Subject: Horizontal strapper for bottle pallets

Hello,

We build packing lines for glassworks. Loose layers of empty bottles shift in transport, so we need a pallet horizontal strapping machine with its strap dispenser and three modules of chain conveyor. We would take about twenty sets a year, at no more than 45,000 US dollars each.

Loads run from 1,200 x 1,000 x 1,500 mm to 1,422 x 1,118 x 2,400 mm, pallet included, and weigh up to 1,150 kg. Any layer may need a strap. The line brings 25 pallets an hour, with four straps on each. Strap is PET, up to 16 x 0.7 mm, on coils of 390 mm bore and 150 to 160 mm width. It must be joined without clips and pulled to 1,000 N. A loose layer slides if anything pushes it with more than 100 N.

The set fills a 4.7 m gap in our line. Our chains run 400 mm above the floor, in three strands: one in the middle and one 475 mm to each side. Trucks use the aisle on one side, so nothing there may reach more than 800 mm from the line's centre. The ceiling is at 4.7 m. The whole set must stay under 2,000 kg for our upper floors.

The site gives 380 V three-phase and air at 6 bar. The strapper may draw 3 kW, conveyor motors apart. The hall is dusty with glass, and the furnace never stops, so worn guides and drive parts must come out with the machine standing. EN 415-8 and EN 60204-1 apply.

I understand that you have a general engineering works with machining, fabrication, plastics and assembly, and foundries, forges, moulders, extruders and finishers within reach.

Regards,
Purchasing, line projects

## Design

**What the bottles and the hall ask for**

1. The tallest load tops out at 400 + 2,400 = 2,800 mm. The strap's level travels from 560 to 3,020 mm, so the raised frame and its guard clear that load, the guard by 64 mm.
2. At 25 pallets an hour, each has 144 s. A full trip down and up takes 2 x 2,460 / 210 = 23 s, a pallet change 1,625 / 186 = 9 s, and four straps at an allowed 10 s take 40 s. That makes 72 s, so no axis needs to be fast.

**Reaching round the load from one side**

3. Two columns stand behind the line and a carriage holds the track frame out over the load. Four posts would be stiffer, but two more columns with their rails and chains cost money that the price aim does not leave, and they would stand at the trucks' aisle.
4. The track opening is 1,476 x 1,200 mm with 60 mm corners, which clear the largest load's corners by 22 mm.
5. The overhang tips the carriage. I estimate 100 kg of frame, 80 kg of head and slide, and 185 kg of carriage. About the chains, 981 N x 1.06 m + 785 N x 0.5 m = 1.4 kN m. Main rollers 580 mm apart in height take 1.2 kN a side; I use 1.5 kN to include the carriage's own share. A wider spread would lower this, but it takes height from the lift's travel.

**Lifting without a counterweight**

6. The lifted 365 kg weighs 3.6 kN. On sprockets of 57.9 mm pitch radius it needs 207 N m; the 1.1 kW gearmotor gives 285 N m at 35 rpm. A full counterweight would bring the estimated 1,650 kg set to 2,015 kg, so there is none.
7. One shaft line drives two 12B chains, which keeps both sides level. A 12B chain breaks at 28.9 kN, eight times the whole weight. The gearmotor lies inside the 310 mm top beam.
8. The rails are 38.1 mm square bright C45 bar with bought, sealed track rollers. Ground profile rails 3 m long would need milled seats in the columns, and the price aim rules that out.
9. The columns are C sections, 410 x 165 mm, folded from 4.76 mm sheet. They weigh about 29 kg/m, against 61 for a 200 mm wide-flange beam, and they house the chains.

**Meeting glass gently**

10. The strapping head is bought whole. At twenty a year, developing a heat-sealing head would not pay. Its tension wheel gives 56 N m / 0.0504 m = 1.1 kN, and its feed wheel 6 N m / 0.0504 m = 119 N at 3.1 m/s.
11. The head can travel 350 mm toward the load on two size 20 profile rails. Their seats are milled after the bed is welded. From the aisle side a guide bar can travel 450 mm the other way, so the strap leaves its track close to the glass.
12. The guide bar's two cylinders lie back along the frame's sides and pull. Placed in front of the bar, their 520 mm barrels would break the aisle limit.
13. The head works at 0.75 bar and the guide bar at 1 bar. At 1 bar the 40 mm head cylinder would push 126 N, and only seal friction could bring that below 100 if the bumper failed. At 0.75 bar it pushes 0.075 x 1,257 = 94 N, of which I expect its seals to take 40. The two 25 mm guide cylinders pull 82 N together. A sprung bumper stops the head at about 30 N and a sensing edge stops the bar at 20 N. A creep valve slows the head to 60 mm/s before contact. The bar could meet the load at 300 mm/s, so its flow controls are set to 60 mm/s toward the load; its 100 mm to the narrowest load then takes 1.7 s.

**Keeping the strap in its groove**

14. The track groove is 17 x 3 mm for 16 mm strap. It opens by 0.6 mm into each corner and again into the next straight, so the strap's end meets no step. Twelve sprung flaps cover most of the groove until the strap is pulled out.
15. Track and frame are two aluminium extrusions. A set needs 4.3 m of grooved track, and milling that groove each time would be slow.
16. The dispenser's swinging arm stores 5.8 m of strap; one loop takes about 5.3 m. If the strap jams with the feed servo held to 6 N m, eight falls pull the arm with 8 x 119 = 950 N.

**Carrying the pallet**

17. At an assumed friction of 0.12, 1,150 kg needs 0.12 x 11.3 kN x 0.076 m = 103 N m. Each module's gearmotor is rated at 140 N m. The chain rollers run on narrow steel bars, and acetal shoes take up the slack.

**People, cables and air**

18. A loose rack hangs under the frame. An obstacle lifts it; its switches open within 13 mm and the lift should stop in 23 more, inside the rack's 45 mm of lift; that stop is to be measured.
19. A self-supporting drag chain arches behind the near column with power, signals and one air hose. Leads to the head hang over the middle of its stroke. Stop buttons stand on each conveyor module and behind the far column.

**Making twenty sets a year**

- Plates: laser-cut S235, most of them welded and painted, with no tooling to pay off.
- Columns, beam, covers and conveyor channels: laser-cut and folded. Our brake folds 2.5 m, so each column is butt-welded at 2,500 mm.
- Other beams, and legs: sawn box tube.
- Shafts, pins and spindle: C45 bar, turned or sawn.
- Track corners and nose brackets: milled 6061 plate.
- Pulleys and shoes: turned acetal.
- Bought: head, motors, bearings, chains, rollers, cylinders, sensors, hinges.

**Putting it up, and keeping it running**

1. Weld and paint the frames; mill the bed's and slide's seats before painting.
2. Screw rails, idlers and buffers into the columns; build the drive into the beam.
3. Fit rollers, bed, slide and head to the carriage.
4. Stand the near column, offer up carriage and beam, close with the far column, and bolt the tie.
5. Thread and pin the chains, level the carriage, set the rollers on their eccentric studs, and fit the covers.
6. Add brackets, track, guide bar and rack, then conveyors, dispenser, cables and hoses.
7. In service, main rollers come out through hatches in the column webs and lift shafts through plugged holes in the column heads. Before a shaft comes out, a 25.4 mm pin goes through each column under the raised carriage; both pins are parked low in the far column; rollers are changed with the carriage hanging on its chains.

**Check against the brief**

The rail catches asked for below are not in the model that follows yet, and it can't be released without them.

- Load sizes and layers: met for loads centred within 19 mm across the line, which is the rack's clearance beside the largest, and within 13 mm along it, where the track's corners set the limit (the buyer has yet to say whether loads come centred so across the line; our conveyor's stop along it is to be tested); strap from 560 to 3,020 mm.
- Load mass: met; 103 of 140 N m at the assumed friction.
- 25 pallets an hour: 72 of 144 s by working; to be timed.
- Strap and coils: met; the reel squeezes coils from 150 to 160 mm wide.
- Clipless joint: met by the heat-sealing head. Tension: met, 1.1 kN continuous for 1,000 N.
- Push under 100 N: to be tested. Before friction the head pushes 94 N and the guide bar 82 N, even if the bumper or the sensing edge fails. Both are set to meet the load at 60 mm/s, and their knock is to be tested too. Whether the head still trips its bumper and draws back at 0.75 bar is to be tested.
- Line gap, height and strands: met; 4,700, 400 and 475 mm. That leaves no play in the gap, so its least length is to be asked for.
- Aisle: met, 722 of 800 mm.
- Ceiling: met, about 4,225 of 4,700 mm at the drag chain's crown with the lift up.
- Mass: 1,650 kg estimated; to be weighed.
- Supply and air: met. The lift motor, head servos and heater add up to 2.5 kW of output, and lift and head do not run together, so at most 1.4 kW of it is used at once, which leaves 1.6 of the 3 kW for losses and controls.
- Dust and service: sealed rollers and bushings, with access as above; to be tried on the first set. A worn rail has no way out yet: the carriage's roller plates stand 4 mm in front of it, so its removal has to be worked out.
- Standards: missed until the carriage has its rail catches; the rest is to be assessed.
- Twenty a year: the processes need little tooling; the hours are still to be worked out. The two extrusion dies are the exception, and a minimum run may last over a year.
- Price: not costed; release needs a costing against 45,000 US dollars. Two columns instead of four, square-bar rails, folded columns and the bought head serve it.

Weak spots, none of which I accept as it stands:

- Fall protection is missed: only the chains, the motor's spring brake and the service pins hold the carriage. Each side needs a catch that grips its rail when the carriage falls too fast or its chain goes slack, and that can be set by hand while rollers are changed. The load on the rail's screws has to be worked out, and the catches add mass and cost.
- If one chain goes slack, side rollers only 260 mm apart in height must hold the carriage level, with 3.6 kN x 0.636 / 0.26 = 8.8 kN each. A service pin in one column only would load them in much the same way, so each column takes one and the carriage rests on both sides. With a slack chain the catches must take this load, or the rollers and their lugs be proved for it.
- At the lowest strap the rack hangs only 4.6 mm above the conveyor chains. The frame's sag has to be worked out; if it is more, the lowest strap must be set higher, as the lifted rack has hardly any room under the head for shorter posts.
- The drag chain's arch will settle, by an estimated 50 to 70 mm. It is drawn unsettled, so its room has to be checked.

design.py (build123d, millimetres) builds the pieces and their assembly, and ends with product, the parts list, where each made piece names the folder of its shop programs. Its other words: bodies: what moves as one, the first standing still; joins: how the copies of a body hold; joints: a tree, each at 0 in the pose drawn; stops: copies that meet at the end of a range; loops: pins that close a linkage; couples: gears, screws, belts and cables; followers: pushed along until they touch; springs: their two ends; cables: drawn only; order: each copy with the way it comes from, and how far; show: about six seconds of the product at work; stands: false if it is held, hung or bolted down; mounted: what a wall, door or bench holds; carries: the load of its use; yearly: how many are made in a year; spec: the ratings, loads, sizes and flows of such a product; drives: what moves each axis; tools: tool points with their payload; tolerances: datums, sizes and fits that matter, by piece. Part 1 of 6:

FILE: design.py
"""Pallet horizontal strapping machine, with its strap dispenser and three chain conveyor modules.

X runs along the conveyor, whose pallets travel toward -X, and Y from the load toward the columns. The origin lies on the floor under the load.
Heights whose names end in _H are measured from the middle of the track frame.
"""

import math
from itertools import product as each

from build123d import *



X, Y, Z = Vector(1, 0, 0), Vector(0, 1, 0), Vector(0, 0, 1)
NEAR, FAR = BOTH = (-1, 1)

# Stock: sheet and plate, inside bend radii, and box tubes as (width, height, wall)
THIN, SKIN, SHEET, WALL, LIGHT, PLATE, STRONG, THICK, STOUT, HEAVY = 0.91, 1.52, 3.04, 4.76, 6.35, 7.94, 9.53, 12.7, 15.88, 19.05
BEND_R = {THIN: 1.2, SKIN: 2, SHEET: 4, WALL: 8}
TIE_TUBE, BIG_TUBE, SQUARE_TUBE = (101.6, 152.4, WALL), (76.2, 152.4, WALL), (76.2, 76.2, 3)
STUB_TUBE, FLAT_TUBE, CHAIN_TUBE, RACK_TUBE = (101.6, 76.2, WALL), (76.2, 50.8, WALL), (50.8, 38.1, WALL), (25.4, 25.4, 1.5)

# Screws: ISO 273 clearance holes, ISO 261 pitches, and hexagons as (across flats, bolt head, thin nut)
CLEAR = {4: 4.5, 5: 5.5, 6: 6.6, 8: 9, 10: 11, 12: 13.5, 14: 15.5, 16: 17.5}
PITCH = {4: 0.7, 5: 0.8, 6: 1, 8: 1.25, 10: 1.5, 12: 1.75, 14: 2, 16: 2, 20: 2.5}
HEXAGON = {5: (8, 3.5, 2.7), 6: (10, 4, 3.2), 8: (13, 5.3, 4), 10: (16, 6.4, 5), 12: (18, 7.5, 6), 14: (21, 8.8, 7), 16: (24, 10, 8), 20: (30, 12.5, 10)}
LOCK_NUT = {5: (4.7, 6.2), 6: (5.2, 7), 8: (6.8, 9.2), 14: (12.8, 17)}  # ISO 7040: thread, height
WASHER, HEAD_WASHER, HANGER_WASHER = (10.5, 30, 2.5), (13, 24, 2.5), (6.6, 22, 2)  # ISO 7093 M10, ISO 7089 M12, ISO 7094 M6
LOCK_WASHER = {10: (10.7, 16.6, 2), 12: (13, 19.5, 2)}  # DIN 25201 wedge pairs

# Travels
LIFT_DOWN, LIFT_UP = 960, 1500
LIMIT_PAST, OVERTRAVEL = 5, 30  # from each end of the range to its final limit and to its buffers; the lift stops within 23
HEAD_STROKE = 350
GUIDE_STROKE, PALLET_RUN = 450, 1600
RACK_LIFT = 45  # its switches open within 13, and the lift stops in 23 more
DANCER_SWING = (-10, 85)

# Portal
COLUMN_X, COLUMN_Y, COLUMN_W, COLUMN_D, COLUMN_LIP = 715, 1035, 165, 410, 40
COLUMN_IN, COLUMN_MID, WEB_IN = COLUMN_X - COLUMN_W, COLUMN_X - COLUMN_W / 2, COLUMN_X - WALL
COLUMN_FRONT, COLUMN_BACK = COLUMN_Y - COLUMN_D / 2, COLUMN_Y + COLUMN_D / 2
SPLICE_Z = 2500  # butt weld, since the brake folds 2.5 m at most
BEAM_Z, BEAM_HIGH = 3820, 310
TOP_Z, BEAM_HALF = BEAM_Z + BEAM_HIGH, COLUMN_IN - STOUT
FOOT_W, FOOT_L, FOOT_TAB = 270, 800, (400, 220)
ANCHORS = list(each((-95, 95), (-350, 350)))  # holes for the site's M16 floor anchors
GUSSET_L, GUSSET_HIGH = 180, 230
TIE_Y, TIE_HALF, TIE_PAD_X, TIE_PAD, TIE_BOLT = 1130, 530, 490, (100, 210), 80
RAIL, RAIL_Y, RAIL_Z, RAIL_L = 38.1, 945, 450, 3150
RAIL_SCREWS = [RAIL_Z + 45 + 340 * k for k in range(10)]
COVER_Z, COVER_SEAM, COVER_EDGE_Y, COVER_W, COVER_RETURN = 200, 2590, 1030, 197, 35
COVERS = {"lower": (COVER_Z, COVER_SEAM - 1, 5), "upper": (COVER_SEAM + 1, BEAM_Z - 5, 3)}  # from, to, screws
COVER_SCREW_Y, COVER_SCREW_END = 1213, 60
LID_X, LID_L, LID_SKIRT, LID_SCREWS, LID_SCREW_DOWN = COLUMN_MID + 4, 128, 40, (-38, 38), 25
LID_PLAY = 2.5  # behind its rear skirt
SIGHT_SLOT_Y, SIGHT_SLOT_ZS, SIGHT_SLOT = 880, (338, 2565), (55, 12)
FLANGE_HOLES, FLANGE_HOLE_D = {NEAR: (40, [3630]), FAR: (130, [3610, 3800])}, 10  # in the front flange: from the web, and heights
COLUMN_STRIP_X, COLUMN_STRIP_Z, COLUMN_STRIP = 680, 3600, (20, 215)
LEAD_CLIP_Z, LEAD_CLIP_OUT = 3620, 6
TOP_BOX_Y, TOP_BOX_Z, TOP_BOX, TOP_BOX_SCREW = 990, 3795, (150, 130, 60), 87
HATCH_Z, HATCH_HOLE_D, HATCH, HATCH_SCREW = 1685, 52, (180, 70), 80  # the main rollers are drawn out through the web here
LOCK_X, LOCK_ZS, LOCK_D, LOCK_L, LOCK_HOLE, LOCK_SOCKET = 605, {NEAR: [2390], FAR: [350, 450, 2390]}, 25.4, 480, 26, 50  # both pins are parked low in the far column, and one goes in under each side of the raised carriage for service
REAR_STOP_Z, REAR_STOP_SCREW = 1300, 52
SHAFT_HOLE_D = 60  # each lift shaft is drawn out through it when the gearmotor is changed
BEAM_BOLTS = [(-160, 30), (-30, 30), (170, 28), (-160, 270), (0, 270), (170, 270)]  # from the column's middle and the beam's underside
BEAM_DOWELS, DOWEL_D, DOWEL_L = [(-160, 150), (85, 255)], 12, 30
EYE_Y, EYE_UP, EYE_D = -165, 35, 30
MOTOR_X, MOTOR_PLATE_W, MOTOR_PLATE_L, MOTOR_PLATE_RIB = 300, 300, 520, 40
MOTOR_BOLTS = list(each((-50, 50), (-220, 60)))
BEAM_CABLE_HOLES, CABLE_HOLE_D = [(60, 960), (398, 1120)], 25
CLEAT_Y, CLEAT_ZS, CABLE_APART = 1135, (760, 1575, 2570, 3390), 35
SWITCH_Y, SWITCH_RAIL, SWITCH_RAIL_ZS, SWITCH_SCREWS = 850, (40, 340), (450, 3130), (30, 90, 150, 210, 270)
LOW_SWITCH_Z, HIGH_SWITCH_Z = SWITCH_RAIL_ZS[0] + SWITCH_SCREWS[1], SWITCH_RAIL_ZS[1] + SWITCH_SCREWS[2]
AIR_Y, AIR_Z, AIR_SCREW = 1194, 1110, 45
TRAY_Z, TRAY_L, TRAY_W, TRAY_D = 700, 2040, 140, 60  # it backs the foot of the drag chain's fixed end and stops below the first pin, clear of every link that sways as the arch rolls
TRAY_CLAMP_Z, TRAY_CLAMP_SCREW = 1620, 42
COLUMN_EARTH_Z, BEAM_EARTH, CARRIAGE_EARTH_X, CONVEYOR_EARTH = 270, (-140, 960), -300, (70, 512)
BASE_BOX_Z, BASE_BOX_SCREW = 470, 115
PALLET_EYE_Z, EYE_SCREW = 542, 42  # level with the unbroken edge of the pallet's deck
PRESENCE_EYE_Z, PRESENCE_AIM = 610, Vector(-9, -2, 4)  # looks at the middle block of a pallet that is in place

# Lift drive
CHAIN_PITCH, CHAIN_HIGH, CHAIN_W, CHAIN_INSIDE, CHAIN_ROLLER, TOOTH_W = 19.05, 16, 22, 11.7, 12, 11  # ISO 606 12B-1
LIFT_TEETH, CONVEYOR_TEETH = 19, 25
LIFT_R, CONVEYOR_R = (round(CHAIN_PITCH / 2 / math.sin(math.pi / n), 1) for n in (LIFT_TEETH, CONVEYOR_TEETH))
SHAFT_Y, SHAFT_Z, IDLER_Z = 1120, 3950, 200
SHAFT_D, SHAFT_BAR = 40, 44.45
GEARBOX_W, ENCODER_W, ENCODER_SCREW = 150, 40, 56
BEARING_BOLTS = list(each((-51, 51), (-51, 51)))  # UCF208
INSERT_FROM, INSERT_TO, SPROCKET_W = 2, 51, 40
SHAFT_END = COLUMN_IN + INSERT_TO + SPROCKET_W - 1
OUTER_SEAT = SHAFT_END - COLUMN_IN - INSERT_FROM
CHAIN_X = SHAFT_END + 1 - TOOTH_W / 2
LIFT_SHAFTS = {NEAR: (SHAFT_END + MOTOR_X - 2, GEARBOX_W / 2 - 2), FAR: (SHAFT_END - MOTOR_X - 2, GEARBOX_W / 2 - 2 + ENCODER_W)}  # length, gearbox seat
KEY_W, KEY_HIGH, KEY_L, KEY_SUNK, KEY_OUTER, KEY_INNER = 12, 8, 32, 5, 21, 38  # DIN 6885 A
IDLER_BORE, IDLER_W, IDLER_PIN_D, IDLER_SLOT = 20, 16, 38.1, 40
IDLER_SHOULDER = WEB_IN - CHAIN_X - IDLER_W / 2
JACK_X, JACK_SEAT, JACK_SUNK, JACK_L, BRIDGE_Z, BRIDGE_W = 665, (22, 14), 2.5, 60, 238, 60  # a screw through the bridge pushes the idler down, and carries its load

# Carriage
FRAME_Z = 1540
CHEEK_X, ROOF_Y, ROOF_H = 500, 650, 555
CHEEK = [(670, -95), (700, -95), (715, -120), (1335, -120), (1335, 140), (1270, ROOF_H), (ROOF_Y, ROOF_H), (ROOF_Y, 290), (585, 290), (585, 50), (670, 50)]
CHEEK_OUT = CHEEK_X + PLATE
CHEEK_WINDOW, SOCKET_HOLE_D = (1140, 225, 170, 110), 46
CHEEK_PLATE_Y, CHEEK_PLATE_H, CHEEK_PLATE, CHEEK_PLATE_HOLE, CHEEK_PLATE_SCREWS = 700, 400, (70, 110), 30, list(each((-22, 22), (-42, 42)))
ROOF_D, ROOF_LIP, STIFFENER, STIFFENER_SCREWS = 400, 40, (45, 215), [(28, -63), (28, -155)]
UPPER_BEAM_Y, UPPER_BEAM_H, BEAM_LEAD_X, BEAM_LEAD_UP = 1090, 408, -245, 20
REAR_BEAM_Y, REAR_BEAM_HS = 1288, (-75, 88)
STUB_HS, ROLLER_RISE, ROLLER_PLATE_X = (0, 420), 80, 649
ROLLER_D, ROLLER_W, ROLLER_STUD, ROLLER_STUD_L, ROLLER_COLLAR, ECCENTRIC_D, ECCENTRIC_L = 47, 24, 20, 40.5, 0.8, 24, 18  # KRE 47
ROLLER_OFF, SIDE_ROLLER_X = (RAIL + ROLLER_D) / 2, WEB_IN - RAIL - ROLLER_D / 2
ROLLER_PLATE_W, ROLLER_PLATE_LOW, ROLLER_PLATE_TOP = 144, 48, 115
BUFFER_X, BUFFER_D, BUFFER_HIGH, BUFFER_STUD, SHELF_W, SHELF_BACK = ROLLER_PLATE_X + HEAVY / 2, 50, 30, 10, 100, 45
BUFFER_SEATS = {1: FRAME_Z + STUB_HS[0] - ROLLER_PLATE_TOP - LIFT_DOWN - OVERTRAVEL - BUFFER_HIGH, -1: FRAME_Z + STUB_HS[1] + ROLLER_PLATE_TOP + LIFT_UP + OVERTRAVEL + BUFFER_HIGH}
ANCHOR_Y, ANCHOR_Z, STUB_BACK = 1025, FRAME_Z + STUB_HS[1], RAIL_Y + STUB_TUBE[0] / 2  # the anchor's sizes count from its screws' line and the upper stub's middle
ANCHOR_FRONT, ANCHOR_ENDS, ANCHOR_PIN_Y, CHAIN_PIN = -20, (-75, 25), SHAFT_Y - LIFT_R - ANCHOR_Y, 5.72
CHAIN_SCREWS, ANCHOR_SETTING, LEVELLING_L = (-30, 5), 5, 40  # each side of the carriage is levelled by 5 either way
ANCHOR_LUG_BACK, ANCHOR_LUG_LOW, ANCHOR_CAP = 22, -55, ((-30, 11), (-75, 22))
OUTRIGGER_Y, OUTRIGGER_H = 636, 196
FIN_X, FIN = 675, [(0, 0), (55, 0), (25, 320), (0, 320)]
FLAG_X, FLAG_Y, FLAG_ARM_HS, SWITCH_REACH = 739, 825, (150, 210), 100
FLAG_HS = (LOW_SWITCH_Z + SWITCH_REACH + LIFT_DOWN + LIMIT_PAST - FRAME_Z, HIGH_SWITCH_Z - SWITCH_REACH - LIFT_UP - LIMIT_PAST - FRAME_Z)
DRAG_Y, DRAG_W, DRAG_HIGH, DRAG_PITCH, DRAG_BEND, DRAG_TAIL = 1310, 100, 45, 80, 18, 240
DRAG_FIXED_Z, DRAG_PAD, DRAG_SCREWS, DRAG_RISING, DRAG_FALLING = 2680, 4, (18, 42), 6, 10
DRAG_RANGE = (-0.2, 36)  # what a link allows; its stops, which carry the arch, are left off
DRAG_LINKS = DRAG_RISING + 180 // DRAG_BEND - 1 + DRAG_FALLING
DRAG_MOVING_Z = DRAG_FIXED_Z + (1 + DRAG_RISING - DRAG_FALLING) * DRAG_PITCH - DRAG_TAIL
DRAG_FIXED_X = -COLUMN_X + SHEET + DRAG_PAD + DRAG_HIGH / 2
DRAG_MOVING_X = DRAG_FIXED_X + DRAG_PITCH / math.tan(math.radians(DRAG_BEND / 2))
DRAG_ARM = [(-CHEEK_X, 400), (-440, 400), (-440, 570), (-155, 570), (-155, 900), (-215, 900), (-215, 640), (-CHEEK_X, 640)]
JUNCTION_X, JUNCTION_SCREW, VALVE_X, VALVE_SCREW = -60, 162, 300, 72
DUCT_X, DUCT_Y, DUCT_L, DUCT_SCREW = -190, 690, 560, 292
ROOF_CLAMP_X, ROOF_CLAMP_Y = 100, 780  # the head's leads hang from it, clear of the slide

# Head slide
BED_HALF, BED_SCREWS = CHEEK_X - THIN, [690 + 130 * k for k in range(5)]  # the bed is welded and milled by itself, then shimmed and screwed between the cheeks
LEDGE_X, LEDGE_Y, LEDGE_H = BED_HALF - FLAT_TUBE[0] / 2, 610, 75
PAD_BAR, PAD_HIGH, SLIDE_RAIL_W = (31.75, 12.7), 10, 20
LEDGE_TOP = LEDGE_H + FLAT_TUBE[1] / 2 + PAD_HIGH
SLIDE_RAIL_Y, SLIDE_RAIL_L, SLIDE_RAIL_HOLES = 615, 620, [10 + 60 * k for k in range(11)]  # size 20 profile rail
BLOCK_YS, BLOCK_HIGH, BLOCK_THREAD, BLOCK_SCREWS = (1020, 1170), 30, 6, list(each((-16, 16), (-18, 18)))
DECK_SEAT_X, DECK_SEAT, DECK_CLAMPS = LEDGE_X - 25, PLATE - LIGHT, list(each((-400, 400), (-85, 85)))
DECK_Y, DECK_W, DECK_D, DECK_H, DECK_WINDOW = 1105, 984, 270, LEDGE_TOP + BLOCK_HIGH - DECK_SEAT, (260, 230, 140)
FACE_Y, FACE_W, FACE_LOW, RIB_X, RIB = DECK_Y - DECK_D / 2, 480, -70, 70, (245, 190)
STRINGER_HALF, STRINGER_HIGH = 418, 50
HEAD_SETTING = 3  # up and down, to bring the head's groove in line with the track
PUSH_Y, PUSH_H, PUSH_SCREWS, PUSH_LUG_Y = 1222, 185, list(each((-19, 19), (-19, 19))), 1260  # ISO 15552, bore 40

# Track frame
PROFILE_W, PROFILE_HIGH, PROFILE_WALL, PORT, PROFILE_LINE = 30, 80, 4, 20, 28
OPEN_X, OPEN_Y, STRAP_H = 738, 600, -PORT
CORNER_R = 60  # clears the corners of a 1422 x 1118 load by 22
TRACK_D, TRACK_HIGH, GROOVE_W, GROOVE_D = 22, 38, 17, 3  # for strap to 16 mm
GROOVE_STEP, LEAD_IN = 0.6, 30  # the groove opens by one step into each corner, and by one more into the next straight
IN_X, IN_Y = OPEN_X + TRACK_D, OPEN_Y + TRACK_D
OUT_X, FRONT_Y, REAR_Y = IN_X + PROFILE_W, -690, IN_Y + PROFILE_W / 2
BRACKET_OUT, HEAD_GAP = OUT_X + PLATE, 265
CORNER_SCREWS, TRACK_SINK = (40, 68), 14
FLAP_L, FLAP_PITCH, FLAP_DROP, FLAP_GAP, FLAP_SWING = 312, 316, 24, 0.5, 35
HINGE_BACK, HINGE_UP, HINGE_D, HINGE_LEAF, HINGE_LS = 16, 5.6, 7, 2, (120, 70)  # its pin, from the track's upper front edge
LEAF_SCREW_OUT, HINGE_SCREW, FLAP_SCREW = 8, 50, 25
PROFILE_LEAD_YS, LEAD_HOLE_D = (-100, -655), 12
TRACKS = {"side": (2 * (OPEN_Y - CORNER_R) - 1, (-420, 0, 420), 3), "front": (OPEN_X - CORNER_R - 3, (-160, 160), 2), "rear": (OPEN_X - CORNER_R - HEAD_GAP - 1, (-140, 140), 1)}  # length, screws, flaps
REAR_TRACK_X, FRONT_TRACK_X = (OPEN_X - CORNER_R + HEAD_GAP) / 2, (OPEN_X - CORNER_R) / 2 - 1
FRONT_TRACK_SCREWS = [s * FRONT_TRACK_X + x for s in BOTH for x in TRACKS["front"][1]]
FRONT_HOLES = (-685, -500, 0, 500, 685)
BRACKET = [(-65, -52), (670, -52), (670, 60), (795, 60), (795, 205), (720, 205), (720, 280), (530, 280), (-65, 146)]
END_PLATE = [(522, 162), (655, 162), (655, -20), (700, -20), (765, 70), (765, 210), (715, 284), (522, 284)]
ARM_PLATE = [(-130, 138), (-130, 128), (20, 112), (480, 195), (555, 108), (718, 108), (718, 286), (530, 286)]
ROOT_SCREWS = list(each((577, 695), (180, 255)))
STRUT_SCREWS = [(45 + 135 * k, 149 + 30 * k) for k in range(4)]
SIDE_SCREW_Y, NOSE_Y, NOSE_HS = 225, -58, (-45, 90)
ROD_X, ROD_D, CYLINDER_H = 814, 16, 64
CORNER_PLATE, CORNER_PLATE_X = [(700, -38), (790, -38), (835, -10), (835, 10), (790, 38), (700, 38)], 730
SENSOR_BOX_Y, SENSOR_BOX_H, SENSOR_BOX_SCREW = 510, 118, 48
HEIGHT_EYE_X = 660

# Guide bar
BAR_HALF, BAR_HIGH, BAR_FLANGE = 610, 142, 28
BAR_BACK = -IN_Y - SHEET
FORK_SCREWS, FORK_TONGUE, FORK_WINDOW = list(each((555, 590), (-48, 48))), (535, 124), (630, 795, 94)
TROLLEY_W, TROLLEY_L, TROLLEY_HS, TROLLEY_SCREW = 38, 80, (-74, 82), 40
BUSHING_D, BUSHING_L, BUSHING_SEAT = 28, 70, 70.5  # LM16LUU
NOSE_THREAD, NOSE_NUT, ROD_THREAD = (22, 1.5), (27, 8), (10, 1.25)  # ISO 6432, bore 25
NOSE_HOLE, NOSE_STEP, NOSE_STEP_H = 22.5, 4, 40
EDGE_L, EDGE_W, EDGE_H, EDGE_PROUD, EDGE_SCREWS = 1000, 25, -56, 20, (-450, 0, 450)  # the sensing edge meets the load first, and leaves the flaps room to open

# Safety rack
HANGER_OUT, HANGER_BLOCK, HANGER_SCREW, HANGER_PIN = 14, (50.8, 28.575, 50), 16, 12
HANGER_TOP, HANGER_L = 12, HANGER_BLOCK[2] + RACK_LIFT
HANGER_PLAY = 4  # a rack that is pushed right up at one side tilts and needs 3
RACK_OPEN_X, RACK_OPEN_Y = OPEN_X - 3, OPEN_Y - EDGE_PROUD - 2  # its strips reach in under the tracks, the sensing edge and the head
CLIP_W, CLIP_PATH = 30, [(17, -25), (17, SHEET), (-12, SHEET)]
RACK_X, RACK_FRONT, RACK_REAR, POST_D, POST_L = BRACKET_OUT + HANGER_OUT, FRONT_Y - HANGER_OUT, 678, 19.05, 44
RACK_H = STRAP_H + HANGER_TOP - HANGER_L - POST_L - SHEET - RACK_TUBE[1] / 2
HANGER_YS, HANGER_X = (100, 400), 600
PROXIMITY, PROXIMITY_SCREWS, PROXIMITY_GAP = (36, 50, 24), [(-10, -26), (10, -26)], 2.5  # the screws count from the sensing face
RACK_SWITCH_Y, RACK_SWITCH_H = 160, STRAP_H + HANGER_TOP - PROXIMITY_GAP

# Strapping head, from the middle of the strap at its face
HEAD_HALF, HEAD_D, HEAD_LOW, HEAD_TOP, HEAD_WALL = 260, 290, -75, 105, 10
MOUNT_X, MOUNT_ZS, MOUNT_Y, INLET_X = 195, (0, 40), FACE_Y - THICK - OPEN_Y, -130
STRAP_T, CHANNEL_W, CHANNEL_BEND = 0.7, 2, 150
WHEEL_D, PINCH_D, WHEEL_W, WHEELS_APART, FEED_NIP = 100, 40, 20, 104, 240
WRAP_R, NIP_R = (WHEEL_D + STRAP_T) / 2, (WHEEL_D + PINCH_D) / 2
FEED_GAP, TENSION_GAP = 0.6, 1.8  # the strap lifts the feed rocker off its stop; a cam holds the tension nip open during the feed
TENSION_AT = Vector(INLET_X - WRAP_R, 220)
FEED_AT = TENSION_AT - Y * WHEELS_APART
PRESSURE_AT, IDLE_AT = TENSION_AT + X * (NIP_R + TENSION_GAP), FEED_AT + X.rotate(Axis.Z, FEED_NIP) * (NIP_R + FEED_GAP)
FEED_ARM, FEED_TAIL, FEED_SWING = 25, (55, 17), 2.3  # 95 N of spring gives 240 N in the nip
TENSION_ARM, TENSION_TAIL, TENSION_SWING, NIP_SPRING_L = 35, 95, 3, 28  # 900 N of spring gives 2.4 kN in the nip
FEED_PIVOT, TENSION_PIVOT, ROCKER_ZS = IDLE_AT - X * FEED_ARM, PRESSURE_AT + Y * TENSION_ARM, (11, 27)
CAM_Y, CAM_R, CAM_RISE, SHORT_RISE, CAM_MOTOR_X = 190, 30, 10, 3, 160
CLAMP_PITCH, CLAMP_W, PLUNGER_W, CLAMP_HIGH, GUIDE_YS = 30, 29.9, 26.9, 28, (12, 102)
JAW_SHUT, JAW_BACK, JAW_SPRING_L, JAW_GIVE, JAW_STEM = 0.2, 45, 17.5, 2, 75  # an empty jaw stops 0.2 off the counterplate, so one ply presses its spring 0.5 and two 1.2
SLOT_Y = JAW_SHUT + SHORT_RISE + 5.5  # where the fed strap passes through the end clamp
LEVER_X, INNER_CAM_X, LEVER_Y, LEVER_SPRING_Y, LEVER_NOSE, LEVER_SWING = 60, 45, 135, 100, 8, 12
LEVER_XS, LEVER_T = (-LEVER_X, INNER_CAM_X, LEVER_X), 10  # heater, counterplate and gate
CAM_ROLLER_D, CAM_ROLLER_W, CAM_ROLLER_PIN, CAM_ROLLER_CROWN, YOKE_WALL = 40, 12, 10, 120, 8
CAM_ROLLER_AT = Vector(-INNER_CAM_X, CAM_Y + CAM_R + SHORT_RISE + CAM_ROLLER_D / 2)
ANVIL_HALF, ANVIL_T, ANVIL_HIGH, LIP_HALF, LIP_T = 50, 5, 30, 58, 9  # the counterplate lies in front of the strap, and bears on a lip above and below it
BLADE_W, BLADE_T, BLADE_TIP = 22, 1.5, -9
MELT_RISE = CAM_RISE - STRAP_T - BLADE_T
TAKE_UP_TURN, TENSION_TURN, RELEASE_TURN = 45, 62, 326  # where the camshaft waits
LOBES = {  # place on the shaft: the side that its follower is on, and (turn, lift) at each end of its ramps
    -CLAMP_PITCH: (180, [(6, 0), (24, SHORT_RISE), (250, SHORT_RISE), (280, 0)]),  # end clamp
    LEVER_X: (270, [(6, 0), (32, CAM_RISE), (322, CAM_RISE), (350, 0)]),  # gate
    -INNER_CAM_X: (0, [(45, SHORT_RISE), (58, 0), (104, 0), (124, SHORT_RISE)]),  # tension nip
    CLAMP_PITCH: (180, [(70, 0), (100, CAM_RISE), (250, CAM_RISE), (280, 0)]),  # loop clamp
    -LEVER_X: (270, [(84, CAM_RISE), (116, 0), (180, 0), (206, CAM_RISE)]),  # heater
    0: (180, [(120, 0), (145, MELT_RISE), (155, MELT_RISE), (170, MELT_RISE - 2), (210, MELT_RISE - 2), (228, CAM_RISE), (250, CAM_RISE), (280, 0)]),  # press: cut, melt, let the blade out, seal
    INNER_CAM_X: (270, [(278, 0), (306, CAM_RISE), (322, CAM_RISE), (350, 0)]),  # counterplate
}
BUMPER, BUMPER_Z, BUMPER_ROD_X, BUMPER_TRAVEL = (260, 6, 35), -48, 110, 10  # its switch trips half way
CLAMP_SPRING, LEVER_SPRING, FEED_SPRING, NIP_SPRING = (11, 14), (11.5, 14), (10, 14), (10, 20)  # bore and outside
SPIGOT_L, SPIGOT_PLAY = 3, 0.5
PIN_COLLAR_D, PIN_COLLAR_T, END_PLAY = 18, 1, 0.1  # the rings that keep levers and pinch wheels on are drawn in one with their pins

# Dispenser; distances along the spindle count from the post's face
POST_X, REEL_Y, REEL_Z, POST_TOP = -245, 3530, 720, 1085
BASE_X, BASE_Y, BASE_W, BASE_D, BASE_HIGH, BASE_RAMP, SKIRT_IN = -40, 3585, 620, 630, 100, 85, 10
SPINDLE_BAR, SPINDLE_TAIL, SLEEVE_TUBE, SLEEVE_PROUD = 44.45, (28.2, 76), (38.1, WALL), 3
SPINDLE_STEPS = [(44.45, 8), (34.85, 41), (30, 78), (25, 239)]  # diameter, end
HUB_FROM, HUB_L, HUB_D, HUB_BORE, HUB_SCREW_R = 78, 162, 76.2, 44.45, 32
REEL_BEARING, HUB_SEAT = (25, 52, 15), 51.975  # 6205 in an N7 seat
DISC_D, DISC_WINDOWS, BRAKE_SCREW_R = 620, (200, 150), 50
COIL_BORES, COIL_W, COIL_D = (390, 406), 155, 560
COIL_BAR_D, COIL_BAR_L, COIL_STUD, COIL_RELIEF = 25.4, 148, 32, (7.6, 4)  # the wing nuts squeeze any coil from 150 to 160 wide
COIL_BARS, SPARE_BAR_HOLES = ((bore - 2 - COIL_BAR_D) / 2 for bore in COIL_BORES)
ARM_W, DANCER_L, DANCER_DIP, DANCER_FROM, DANCER_STOP = 50, 550, 35, 15, 85
WEIGHT_HOLES = [(110, 0), (400, 0)]  # for a trim weight with stiff strap; they also hold the arm on the mill
DANCER_SWITCH_Z = REEL_Z - 75  # sees the arm over the last 0.9 m of its store
MAST_Z, MAST_L, MAST_RISE, MAST_ROOT = 990, 590, 50, -30
BUSH_D, BUSH_PRESS, BUSH_BORE, BUSH_FLANGE, BUSH_L, STOP_PIN = 42, 0.08, 35, 50.8, 32.5, (19.05, 30)
PULLEY_D, PULLEY_W, PULLEY_BORE, PULLEY_GROOVE, PULLEYS = 170, 26, 20, (20, 8), 4  # the groove passes a strap that runs 6 degrees askew
PIN_BAR, PIN_SPACER, PIN_D = 31.75, 45, PULLEY_BORE - 0.1
STRAP_D = 4
PULLEY_PLAY, STRAP_R = 0.2, PULLEY_D / 2 - PULLEY_GROOVE[1] + STRAP_D / 2 + 0.5
PULLEY_SPACER = round(HUB_FROM + COIL_W / 2 - THICK - PULLEY_PLAY - PULLEY_W / 2)  # puts the mast's first pulley in line with the middle of the coil
PIN_L, INLET_PIN_L = (spacer + count * (PULLEY_W + PULLEY_PLAY) + PULLEY_PLAY for spacer, count in ((PULLEY_SPACER, PULLEYS), (PIN_SPACER, 1)))
INLET_PULLEYS = [(1425, STRAP_H - STRAP_R), (1487, STRAP_H + STRAP_R)]  # on the carriage: their rims shut the strap in, and it leaves level whether it comes from below or above

# Conveyor
CONVEYOR_TOP, CONVEYOR_HALF, STRANDS = 400, 540, (-475, 0, 475)
LONG, SHORT = 1800, 1450
MODULES = {"outfeed": (-LONG / 2 - SHORT, SHORT), "station": (-LONG / 2, LONG), "infeed": (LONG / 2, SHORT)}  # driven end, length
CHANNEL_Z, CHANNEL_HIGH, CHANNEL_TOP_W, CHANNEL_FOOT_W = 190, 200, 40, 90
FOOT_NOTCH = (45, 140)  # between the legs the lower flange is cut back from under the return strand
AXLE_IN = {LONG: 86, SHORT: 92}  # for chains of 196 and 158 links
AXLE_Z, AXLE_D, AXLE_L, AXLE_BOLT = CONVEYOR_TOP - CHAIN_HIGH / 2 - CONVEYOR_R, 31.75, 1166, 58.5  # UCFL206-20
WEAR_BAR, CHAIN_BEAM_IN, CROSS_IN = (9.525, 7.938), 185, 480  # the chain's rollers run on the bar, between its plates
CHAIN_BEAM_Z = CONVEYOR_TOP - (CHAIN_HIGH + CHAIN_ROLLER) / 2 - WEAR_BAR[1] - CHAIN_TUBE[1] / 2
CROSS_TOP = CHAIN_BEAM_Z - CHAIN_TUBE[1] / 2
TORQUE_ARM, DRIVE_Y, DRIVE_W, HUB_W = 150, CHAIN_TUBE[0] / 2 + THICK + PLATE, 103, 30
AXLE_KEY_W, AXLE_KEY_SUNK = 6.35, 3.6  # ANSI B17.1
AXLE_KEYS = {28: [y - (HUB_W - TOOTH_W) / 2 for y in STRANDS], 80: [DRIVE_Y + DRIVE_W / 2]}  # length: places along the shaft
LEG_IN, LEG_Y, LEG_L, LEG_PLATE = 75, 489, 94, 92
DECK_TOP, LANE_Y, LANE_W, LANE_END, DRIVE_GAP, FINGER_HOLES, FINGER_D = 385, 240, 390, 20, 310, (410, 380), 45
COVER_POST_D = 25.4  # one on each cross tube takes the cover's screw
TAKE_UP_IN, SHOE_D, SHOE_W, TAKE_UP_D, TAKE_UP_PLATE, TAKE_UP_SCREWS = 330, 86, 24, 25.4, 110, list(each((-38, 38), (-32, 32)))
TAKE_UP_Z, TAKE_UP_PLATE_Z = AXLE_Z - CONVEYOR_R + CHAIN_HIGH / 2 + SHOE_D / 2, 276
TAKE_UP_TRAVEL, SHOE_BORE, SHOE_SCREW = 55, 25.6, (8, 25)
JOINT_PLATE, JOINT_Z, JOINT_SCREW = (170, 66), 238, 50
STOP_BOX_IN, STOP_BOX_Z, STOP_BOX_SCREW = {LONG: 710, SHORT: 890}, 272, 72
STOP_GLAND, STOP_GLAND_L = 30, 13  # the leads from box to box leave by the back and lie in the channel

# Load
PALLET, LAYERS, BOTTLE_D, BOTTLE_HIGH, TIER, BOTTLES = (1200, 1000, 150), 4, 76, 283, 4, (15, 12)
BOTTLE_PITCH = (77, 80)


# ---------------------------------------------------------------- features

START = (Align.CENTER, Align.CENTER, Align.MIN)


def at(x=0, y=0, z=0, way=Z, across=None):
    """A place whose z axis points along way and whose x axis along across."""
    if across is None:
        across = Y if abs(way.X) > 0.5 else X
    return Location(Plane((x, y, z), x_dir=across, z_dir=way))


def block(xs, ys, zs, mode=Mode.ADD):
    """A box between three pairs of faces."""
    with Locations(tuple(sum(pair) / 2 for pair in (xs, ys, zs))):
        Box(*(abs(b - a) for a, b in (xs, ys, zs)), mode=mode)


def boss(d, points, way, length, mode=Mode.ADD):
    """Cylinders that start at the points and run along way."""
    with Locations(*(at(*p, way) for p in points)):
        Cylinder(d / 2, length, align=START, mode=mode)


def drilled(d, points, way, depth):
    if points:
        boss(d, points, way, depth, Mode.SUBTRACT)


def tap_drill(m, depth, pitch=None):
    """Diameter and full depth of the hole that is drilled for a blind thread."""
    pitch = pitch or PITCH[m]
    return round(m - pitch + 0.01, 1), depth + 3 * pitch


def drill_point(d):
    return d / 2 / math.tan(math.radians(59))


def tapped(m, points, way, depth, pitch=None):
    """Blind threads, each over its tap drill's hole and point."""
    core, deep = tap_drill(m, depth, pitch)
    drilled(m, points, way, depth)
    drilled(core, points, way, deep)
    with Locations(*(at(*(Vector(p) + way * deep), way) for p in points)):
        Cone(core / 2, 0, drill_point(core), align=START, mode=Mode.SUBTRACT)


def holes(d, points):
    """Round holes in a sketch."""
    with Locations(*points):
        Circle(d / 2, mode=Mode.SUBTRACT)


def outline(points, radius=0):
    """A plate's outline through its corners."""
    turn = sum(a[0] * b[1] - b[0] * a[1] for a, b in zip(points, points[1:] + points[:1]))
    shape = Polygon(*(points if turn > 0 else points[::-1]), align=None)
    if radius:
        fillet(shape.vertices(), radius)


def window(x, y, w, h, r):
    with Locations((x, y)):
        RectangleRounded(w, h, r, mode=Mode.SUBTRACT)


def ring(radius, count, start=0):
    """Points evenly spaced on a circle."""
    return [(radius * math.cos(a), radius * math.sin(a)) for a in (math.radians(start + 360 * k / count) for k in range(count))]


def folded(path, t):
    """The section of a folded sheet whose outside follows path; every bend turns left."""
    outer = [Vector(p) for p in path]
    lefts = [Z.cross((b - a).normalized()) for a, b in zip(outer, outer[1:])]
    inner = [p + (a + b) * (t / (1 + a.dot(b))) for p, a, b in zip(outer, lefts[:1] + lefts, lefts + lefts[-1:])]
    with BuildSketch() as section:
        Polygon(*outer, *inner[::-1], align=None)
        for corners, radius in ((inner, BEND_R[t]), (outer, BEND_R[t] + t)):
            fillet([v for v in section.vertices() if any((Vector(v) - p).length < 0.01 for p in corners[1:-1])], radius)
    return section.sketch


def box_section(w, h, wall):
    with BuildSketch() as section:
        RectangleRounded(w, h, 2 * wall)
        RectangleRounded(w - 2 * wall, h - 2 * wall, wall, mode=Mode.SUBTRACT)
    return section.sketch


def half_section(points):
    """The outline (radius, z) of a turned piece, ready to revolve about Z."""
    with BuildSketch(Plane.XZ) as section:
        outline(points)
    return section.sketch


def tube(size, length):
    with BuildPart() as piece:
        extrude(box_section(*size), length)
    return piece.part


def flat(points, t):
    """A plate with no holes."""
    with BuildPart() as piece:
        with BuildSketch():
            outline(points)
        extrude(amount=t)
    return piece.part


def channel(width, depth):
    """The path of a U whose back lies on the x axis."""
    return [(-width / 2, depth), (-width / 2, 0), (width / 2, 0), (width / 2, depth)]


# ---------------------------------------------------------------- portal

def make_foot():
    with BuildPart() as foot:
        with BuildSketch():
            RectangleRounded(FOOT_W, FOOT_L, 20)
            with Locations((-FOOT_TAB[0] / 4, TIE_Y - COLUMN_Y)):
                RectangleRounded(FOOT_TAB[0] / 2, FOOT_TAB[1], 20)
            holes(20, ANCHORS)
            holes(16, [(TIE_PAD_X - COLUMN_MID, TIE_Y - COLUMN_Y + k * TIE_BOLT) for k in BOTH])
        extrude(amount=HEAVY)
    return foot.part


def make_gusset():
    return flat([(0, 10), (10, 0), (GUSSET_L, 0), (GUSSET_L, 25), (25, GUSSET_HIGH), (0, GUSSET_HIGH)], THICK)


def column_path(side, lips=True):
    """A C that opens toward the middle of the portal."""
    half = COLUMN_D / 2
    path = [(COLUMN_W, half - COLUMN_LIP), (COLUMN_W, half), (0, half), (0, -half), (COLUMN_W, -half), (COLUMN_W, COLUMN_LIP - half)]
    return [(-side * x, -side * y) for x, y in (path if lips else path[1:-1])]


def cover_screws(low, high, count):
    return [low + COVER_SCREW_END + k * (high - low - 2 * COVER_SCREW_END) / (count - 1) for k in range(count)]


def column(side, low, high):
    """The length of a column between two heights, with the holes that fall in it."""
    def spots(inward, y, zs):
        return [(-side * inward, y - COLUMN_Y, z - low) for z in zs if low < z < high]

    inward, (hole_in, hole_zs) = X * -side, FLANGE_HOLES[side]
    with BuildPart() as part:
        extrude(folded(column_path(side), WALL), high - low)
        drilled(CLEAR[10], spots(0, RAIL_Y, RAIL_SCREWS), inward, WALL)
        drilled(5, spots(COLUMN_W, COVER_SCREW_Y, [z for cover in COVERS.values() for z in cover_screws(*cover)]), -inward, WALL)
        drilled(5, spots(COLUMN_W / 2, COLUMN_BACK, [COLUMN_EARTH_Z]), -Y, WALL)
        drilled(FLANGE_HOLE_D, spots(hole_in, COLUMN_FRONT, hole_zs), Y, WALL)
        for spot in spots(0, SHAFT_Y, [IDLER_Z]):
            with BuildSketch(Plane(spot, x_dir=Z, z_dir=inward)):
                SlotOverall(IDLER_SLOT, CLEAR[12])
            extrude(amount=WALL, mode=Mode.SUBTRACT)
        for spot in spots(0, SIGHT_SLOT_Y, SIGHT_SLOT_ZS):
            with BuildSketch(Plane(spot, x_dir=Z, z_dir=inward)):
                SlotOverall(*SIGHT_SLOT)
            extrude(amount=WALL, mode=Mode.SUBTRACT)
        for k in BOTH:
            drilled(HATCH_HOLE_D, spots(0, RAIL_Y + k * ROLLER_OFF, [HATCH_Z]), inward, WALL)
            drilled(5, spots(0, RAIL_Y + k * HATCH_SCREW, [HATCH_Z]), inward, WALL)
        if side == NEAR:
            drilled(5, [p for k in BOTH for p in spots(0, TOP_BOX_Y + k * TOP_BOX_SCREW, [TOP_BOX_Z])], inward, WALL)
            drilled(5, spots(0, CLEAT_Y, CLEAT_ZS) + spots(0, AIR_Y, [AIR_Z + k * AIR_SCREW for k in BOTH]), inward, WALL)
            drilled(5, spots(COLUMN_W / 2, COLUMN_BACK, [BASE_BOX_Z + k * BASE_BOX_SCREW for k in BOTH]), -Y, WALL)
        else:
            drilled(4, [p for k in BOTH for p in spots(COLUMN_W / 2 + k * EYE_SCREW, COLUMN_FRONT, [PALLET_EYE_Z, PRESENCE_EYE_Z])], Y, WALL)
            drilled(5, spots(COLUMN_W / 2, COLUMN_BACK, [REAR_STOP_Z + k * REAR_STOP_SCREW for k in BOTH]), -Y, WALL)
        drilled(LOCK_HOLE, spots(COLUMN_X - LOCK_X, COLUMN_BACK, LOCK_ZS[side]), -Y, WALL)
    return part.part


def make_near_lower_column():
    return column(NEAR, HEAVY, SPLICE_Z)


def make_near_upper_column():
    return column(NEAR, SPLICE_Z, BEAM_Z)


def make_far_lower_column():
    return column(FAR, HEAVY, SPLICE_Z)


def make_far_upper_column():
    return column(FAR, SPLICE_Z, BEAM_Z)


def column_head(side):
    with BuildPart() as head:
        extrude(folded(column_path(side, lips=False), WALL), BEAM_HIGH)
        drilled(CLEAR[5], [(x - side * (COLUMN_X - LID_X), -COLUMN_D / 2, BEAM_HIGH - LID_SCREW_DOWN) for x in LID_SCREWS], Y, WALL)
        drilled(SHAFT_HOLE_D, [(0, SHAFT_Y - COLUMN_Y, SHAFT_Z - BEAM_Z)], X * -side, WALL)
    return head.part


def make_near_column_head():
    return column_head(NEAR)


def make_far_column_head():
    return column_head(FAR)


def make_head_plate():
    with BuildPart() as plate:
        with BuildSketch():
            Rectangle(COLUMN_D - 2 * WALL, BEAM_HIGH, align=(Align.CENTER, Align.MIN))
            window(SHAFT_Y - COLUMN_Y, SHAFT_Z - BEAM_Z, 146, 146, 16)
            holes(16, BEAM_BOLTS)
            holes(DOWEL_D, BEAM_DOWELS)
        extrude(amount=STOUT)
    return plate.part


LID_PATH = channel(COLUMN_D - 2 * WALL - LID_PLAY, LID_SKIRT)


def make_column_lid():
    with BuildPart() as lid:
        extrude(folded(LID_PATH, WALL), LID_L / 2, both=True)
        drilled(5, [(0, LID_SCREW_DOWN, z) for z in LID_SCREWS], X, COLUMN_D / 2)
    return lid.part


def make_stop_shelf():
    """Welded to the column's web and to its front flange."""
    front = COLUMN_FRONT + WALL - RAIL_Y
    with BuildPart() as shelf:
        with BuildSketch():
            outline([(0, SHELF_BACK), (-SHELF_W, SHELF_BACK), (-SHELF_W, front), (-10, front), (0, front + 10)])
            holes(BUFFER_STUD, [(BUFFER_X - WEB_IN, 0)])
        extrude(amount=THICK)
    return shelf.part


def make_idler_bridge():
    """Welded to the column's web and to both flanges."""
    half = COLUMN_D / 2 - WALL - 0.5
    with BuildPart() as bridge:
        with BuildSketch():
            outline([(0, half - 10), (-10, half), (-BRIDGE_W, half), (-BRIDGE_W, -half), (-10, -half), (0, 10 - half)])
            holes(12, [(JACK_X - WEB_IN, SHAFT_Y - COLUMN_Y)])
        extrude(amount=HEAVY)
    return bridge.part


def make_column_strip():
    with BuildPart() as strip:
        with BuildSketch():
            RectangleRounded(*COLUMN_STRIP, 4, align=Align.MIN)
        extrude(amount=PLATE)
    return strip.part


def make_roller_hatch():
    with BuildPart() as hatch:
        with BuildSketch():
            RectangleRounded(*HATCH, 8)
            holes(CLEAR[5], [(k * HATCH_SCREW, 0) for k in BOTH])
        extrude(amount=SKIN)
    return hatch.part


def make_locking_socket():
    with BuildPart() as seat:
        with BuildSketch():
            RectangleRounded(LOCK_SOCKET, LOCK_SOCKET, 5)
            holes(LOCK_HOLE, [(0, 0)])
        extrude(amount=THICK)
    return seat.part


def make_locking_pin():
    with BuildPart() as pin:
        Cylinder(LOCK_D / 2, LOCK_L, align=START)
        chamfer(pin.edges().filter_by(GeomType.CIRCLE), 2)
    return pin.part


def make_guide_rail():
    with BuildPart() as rail:
        Box(RAIL, RAIL, RAIL_L, align=(Align.MIN, Align.CENTER, Align.MIN))
        tapped(10, [(0, 0, z - RAIL_Z) for z in RAIL_SCREWS], X, 19)
    return rail.part


COVER_PATH = [(0, COVER_RETURN), (0, 0), (COVER_W, 0)]


def chain_cover(low, high, screws):
    with BuildPart() as cover:
        extrude(folded(COVER_PATH, SKIN), (high - low) / 2, both=True)
        drilled(6, [(COVER_SCREW_Y - COVER_EDGE_Y, 0, z - (low + high) / 2) for z in cover_screws(low, high, screws)], Y, SKIN)
    return cover.part


def make_lower_chain_cover():
    return chain_cover(*COVERS["lower"])


def make_upper_chain_cover():
    return chain_cover(*COVERS["upper"])


TRAY_PATH = channel(TRAY_W, TRAY_D)


def make_drag_chain_tray():
    with BuildPart() as tray:
        extrude(folded(TRAY_PATH, SHEET), TRAY_L)
        drilled(CLEAR[6], [(0, 0, DRAG_FIXED_Z + z - TRAY_Z) for z in DRAG_SCREWS], Y, SHEET)
        drilled(CLEAR[5], [(k * TRAY_CLAMP_SCREW, 0, TRAY_CLAMP_Z - TRAY_Z) for k in BOTH], Y, SHEET)
    return tray.part


def make_switch_rail():
    with BuildPart() as rail:
        with BuildSketch():
            Rectangle(*SWITCH_RAIL, align=(Align.CENTER, Align.MIN))
            holes(5, [(0, z) for z in SWITCH_SCREWS])
        extrude(amount=PLATE)
    return rail.part


def make_lower_tie():
    return tube(TIE_TUBE, 2 * TIE_HALF)


def make_tie_pad():
    with BuildPart() as pad:
        with BuildSketch():
            RectangleRounded(*TIE_PAD, 10)
            holes(CLEAR[16], [(0, k * TIE_BOLT) for k in BOTH])
        extrude(amount=THICK)
    return pad.part


BEAM_PATH = channel(COLUMN_D, BEAM_HIGH)


def make_top_beam():
    with BuildPart() as beam:
        extrude(folded(BEAM_PATH, WALL), BEAM_HALF, both=True)
        drilled(CABLE_HOLE_D, [(COLUMN_Y - y, 0, x) for x, y in BEAM_CABLE_HOLES], Y, WALL)
        drilled(5, [(COLUMN_Y - BEAM_EARTH[1], 0, BEAM_EARTH[0])], Y, WALL)
    return beam.part


def make_beam_end_plate():
    shaft = (SHAFT_Y - COLUMN_Y, SHAFT_Z - BEAM_Z)
    with BuildPart() as plate:
        with BuildSketch():
            Rectangle(COLUMN_D, BEAM_HIGH, align=(Align.CENTER, Align.MIN))
            with Locations((EYE_Y, BEAM_HIGH)):
                SlotCenterToCenter(2 * EYE_UP, 2 * EYE_D, rotation=90)
            holes(EYE_D, [(EYE_Y, BEAM_HIGH + EYE_UP)])
            holes(50, [shaft])
            holes(14, [(shaft[0] + y, shaft[1] + z) for y, z in BEARING_BOLTS])
            holes(CLEAR[16], BEAM_BOLTS)
            holes(DOWEL_D, BEAM_DOWELS)
        extrude(amount=STOUT)
    return plate.part


MOTOR_PLATE_PATH = channel(MOTOR_PLATE_W, MOTOR_PLATE_RIB)


def make_motor_plate():
    with BuildPart() as plate:
        extrude(folded(MOTOR_PLATE_PATH, WALL), MOTOR_PLATE_L)
        drilled(CLEAR[12], [(x, 0, SHAFT_Y + y - COLUMN_FRONT) for x, y in MOTOR_BOLTS], Y, WALL)
    return plate.part


# ---------------------------------------------------------------- lift drive

def lift_shaft(length, seat):
    """From the sprocket's end to the end in the gearbox."""
    r, bar = SHAFT_D / 2, SHAFT_BAR / 2
    with BuildPart() as shaft:
        revolve(half_section([(0, 0), (r - 1, 0), (r, 1), (r, OUTER_SEAT), (bar, OUTER_SEAT), (bar, length - seat), (r, length - seat), (r, length - 1), (r - 1, length), (0, length)]), Axis.Z)
        with BuildSketch(Plane.YZ.offset(r - KEY_SUNK)):
            with Locations((0, KEY_OUTER), (0, length - KEY_INNER)):
                SlotOverall(KEY_L, KEY_W, rotation=90)
        extrude(amount=KEY_SUNK, mode=Mode.SUBTRACT)
        tapped(12, [(0, 0, 0)], Z, 24)
    return shaft.part


def make_long_lift_shaft():
    return lift_shaft(*LIFT_SHAFTS[NEAR])


def make_short_lift_shaft():
    return lift_shaft(*LIFT_SHAFTS[FAR])


def end_cap(d, m, t):
    with BuildPart() as cap:
        with BuildSketch():
            Circle(d / 2)
            holes(CLEAR[m], [(0, 0)])
        extrude(amount=t)
    return cap.part


def make_shaft_end_cap():
    return end_cap(56, 12, THICK)


def make_idler_clamp_disc():
    return end_cap(56, 12, WALL)


def stepped_pin(bar, shoulder, d, length):
    """A pin that is screwed to a wall by its thick end, and keeps its wheels by a screw in the thin end."""
    with BuildPart() as pin:
        revolve(half_section([(0, 0), (bar / 2 - 1, 0), (bar / 2, 1), (bar / 2, shoulder), (d / 2, shoulder), (d / 2, length - 0.5), (d / 2 - 0.5, length), (0, length)]), Axis.Z)
        tapped(12, [(0, 0, 0)], Z, 24)
        tapped(10, [(0, 0, length)], -Z, 20)
    return pin.part


def make_idler_pin():
    with BuildPart() as pin:
        add(stepped_pin(IDLER_PIN_D, IDLER_SHOULDER, IDLER_BORE, IDLER_SHOULDER + IDLER_W - 0.5))
        with BuildSketch(Plane.YZ.offset(IDLER_PIN_D / 2 - JACK_SUNK)):
            with Locations((0, WEB_IN - JACK_X)):
                SlotOverall(*JACK_SEAT, rotation=90)
        extrude(amount=JACK_SUNK, mode=Mode.SUBTRACT)
    return pin.part


ANCHOR_PINS = [(ANCHOR_PIN_Y, end - k * CHAIN_HIGH / 2) for k, end in zip(BOTH, ANCHOR_ENDS)]


def make_chain_anchor():
    """Lies in the chain's line; each end of the chain is pinned to it by a connecting link (ISO 606 12B-1)."""
    back, (low, high) = ANCHOR_PIN_Y + CHAIN_HIGH / 2, ANCHOR_ENDS
    with BuildPart() as anchor:
        with BuildSketch():
            outline([(ANCHOR_FRONT, low), (back, low), (back, high), (ANCHOR_FRONT, high)], 4)
            holes(5.8, ANCHOR_PINS)
            holes(10, [(0, z) for z in CHAIN_SCREWS])
        extrude(amount=STRONG)
    return anchor.part

def make_anchor_lug():
    root, top = STUB_BACK - ANCHOR_Y, STUB_TUBE[1] / 2
    with BuildPart() as lug:
        with BuildSketch():
            outline([(root, ANCHOR_LUG_LOW), (ANCHOR_LUG_BACK, ANCHOR_LUG_LOW), (ANCHOR_LUG_BACK, top), (root, top)])
            with Locations(*((0, z) for z in CHAIN_SCREWS)):
                SlotCenterToCenter(2 * ANCHOR_SETTING, CLEAR[10], rotation=90, mode=Mode.SUBTRACT)
        extrude(amount=THICK)
    return lug.part


def make_anchor_cap():
    """The chain draws the anchor up against the levelling screw in this plate."""
    (inner, outer), (front, back) = ANCHOR_CAP
    with BuildPart() as cap:
        with BuildSketch():
            outline([(inner, front), (outer, front), (outer, back), (inner, back)], 4)
            holes(8, [(0, 0)])
        extrude(amount=THICK)
    return cap.part


# ---------------------------------------------------------------- carriage

def make_carriage_cheek():
    with BuildPart() as cheek:
        with BuildSketch():
            outline(CHEEK, 5)
            window(*CHEEK_WINDOW, 30)
            window(ANCHOR_Y, STUB_HS[1] + sum(CHAIN_SCREWS) / 2, 32, 76, 15)  # for the driver of the anchor's screws
            holes(SOCKET_HOLE_D, [(RAIL_Y + s * ROLLER_OFF, h + k * ROLLER_RISE) for s in BOTH for k, h in zip(BOTH, STUB_HS)])  # the main rollers are set through these
            holes(CLEAR[8], [(y, LEDGE_H) for y in BED_SCREWS])
            holes(5, [(CHEEK_PLATE_Y + y, CHEEK_PLATE_H + h) for y, h in CHEEK_PLATE_SCREWS])
        extrude(amount=PLATE)
    return cheek.part


def make_cheek_stiffener():
    with BuildPart() as stiffener:
        with BuildSketch():
            Rectangle(*STIFFENER, align=(Align.MIN, Align.MAX))
            holes(6, STIFFENER_SCREWS)
        extrude(amount=PLATE)
    return stiffener.part


def make_cheek_plate():
    with BuildPart() as plate:
        with BuildSketch():
            RectangleRounded(*CHEEK_PLATE, 4)
            holes(CHEEK_PLATE_HOLE, [(0, 0)])
            holes(CLEAR[5], CHEEK_PLATE_SCREWS)
        extrude(amount=SHEET)
    return plate.part


ROOF_PATH = channel(ROOF_D, ROOF_LIP)


def make_carriage_roof():
    with BuildPart() as roof:
        extrude(folded(ROOF_PATH, SHEET), CHEEK_X, both=True)
        drilled(CLEAR[5], [(ROOF_Y + ROOF_D / 2 - DUCT_Y, 0, DUCT_X + k * DUCT_SCREW) for k in BOTH], Y, SHEET)
        drilled(CLEAR[5], [(ROOF_Y + ROOF_D / 2 - ROOF_CLAMP_Y, 0, ROOF_CLAMP_X + k * TRAY_CLAMP_SCREW) for k in BOTH], Y, SHEET)
    return roof.part


BOX_SCREW_XS = [x + k * half for x, half in ((JUNCTION_X, JUNCTION_SCREW), (VALVE_X, VALVE_SCREW)) for k in BOTH]


def make_upper_beam():
    with BuildPart() as beam:
        extrude(box_section(*BIG_TUBE), 2 * CHEEK_X)
        drilled(5, [(BIG_TUBE[0] / 2, 0, CHEEK_X + x) for x in (*BOX_SCREW_XS, CARRIAGE_EARTH_X)], -X, WALL)
        drilled(CABLE_HOLE_D, [(BIG_TUBE[0] / 2, BEAM_LEAD_UP, CHEEK_X + BEAM_LEAD_X)], -X, BIG_TUBE[0])
    return beam.part


def make_rear_beam():
    return tube(SQUARE_TUBE, 2 * CHEEK_X)


def make_bed_beam():
    return tube(SQUARE_TUBE, 2 * BED_HALF)


def make_rail_ledge():
    """Tapped in both walls, so that it serves on both sides; the holes on top clear the pad's taps."""
    with BuildPart() as ledge:
        extrude(box_section(*FLAT_TUBE), REAR_BEAM_Y - SQUARE_TUBE[0] / 2 - LEDGE_Y)
        drilled(CLEAR[6], [(0, FLAT_TUBE[1] / 2, SLIDE_RAIL_Y - LEDGE_Y + y) for y in SLIDE_RAIL_HOLES], -Y, WALL)
        drilled(8, [(-FLAT_TUBE[0] / 2, 0, y - LEDGE_Y) for y in BED_SCREWS], X, FLAT_TUBE[0])
    return ledge.part


def make_rail_pad():
    """The seat and reference shoulder of a size 20 profile rail."""
    wide, high = PAD_BAR
    with BuildPart() as pad:
        block((-wide / 2, wide / 2), (0, high), (0, SLIDE_RAIL_L))
        block((-SLIDE_RAIL_W / 2, wide / 2), (PAD_HIGH, high), (0, SLIDE_RAIL_L), Mode.SUBTRACT)
        drilled(5, [(0, PAD_HIGH, z) for z in SLIDE_RAIL_HOLES], -Y, PAD_HIGH)
    return pad.part
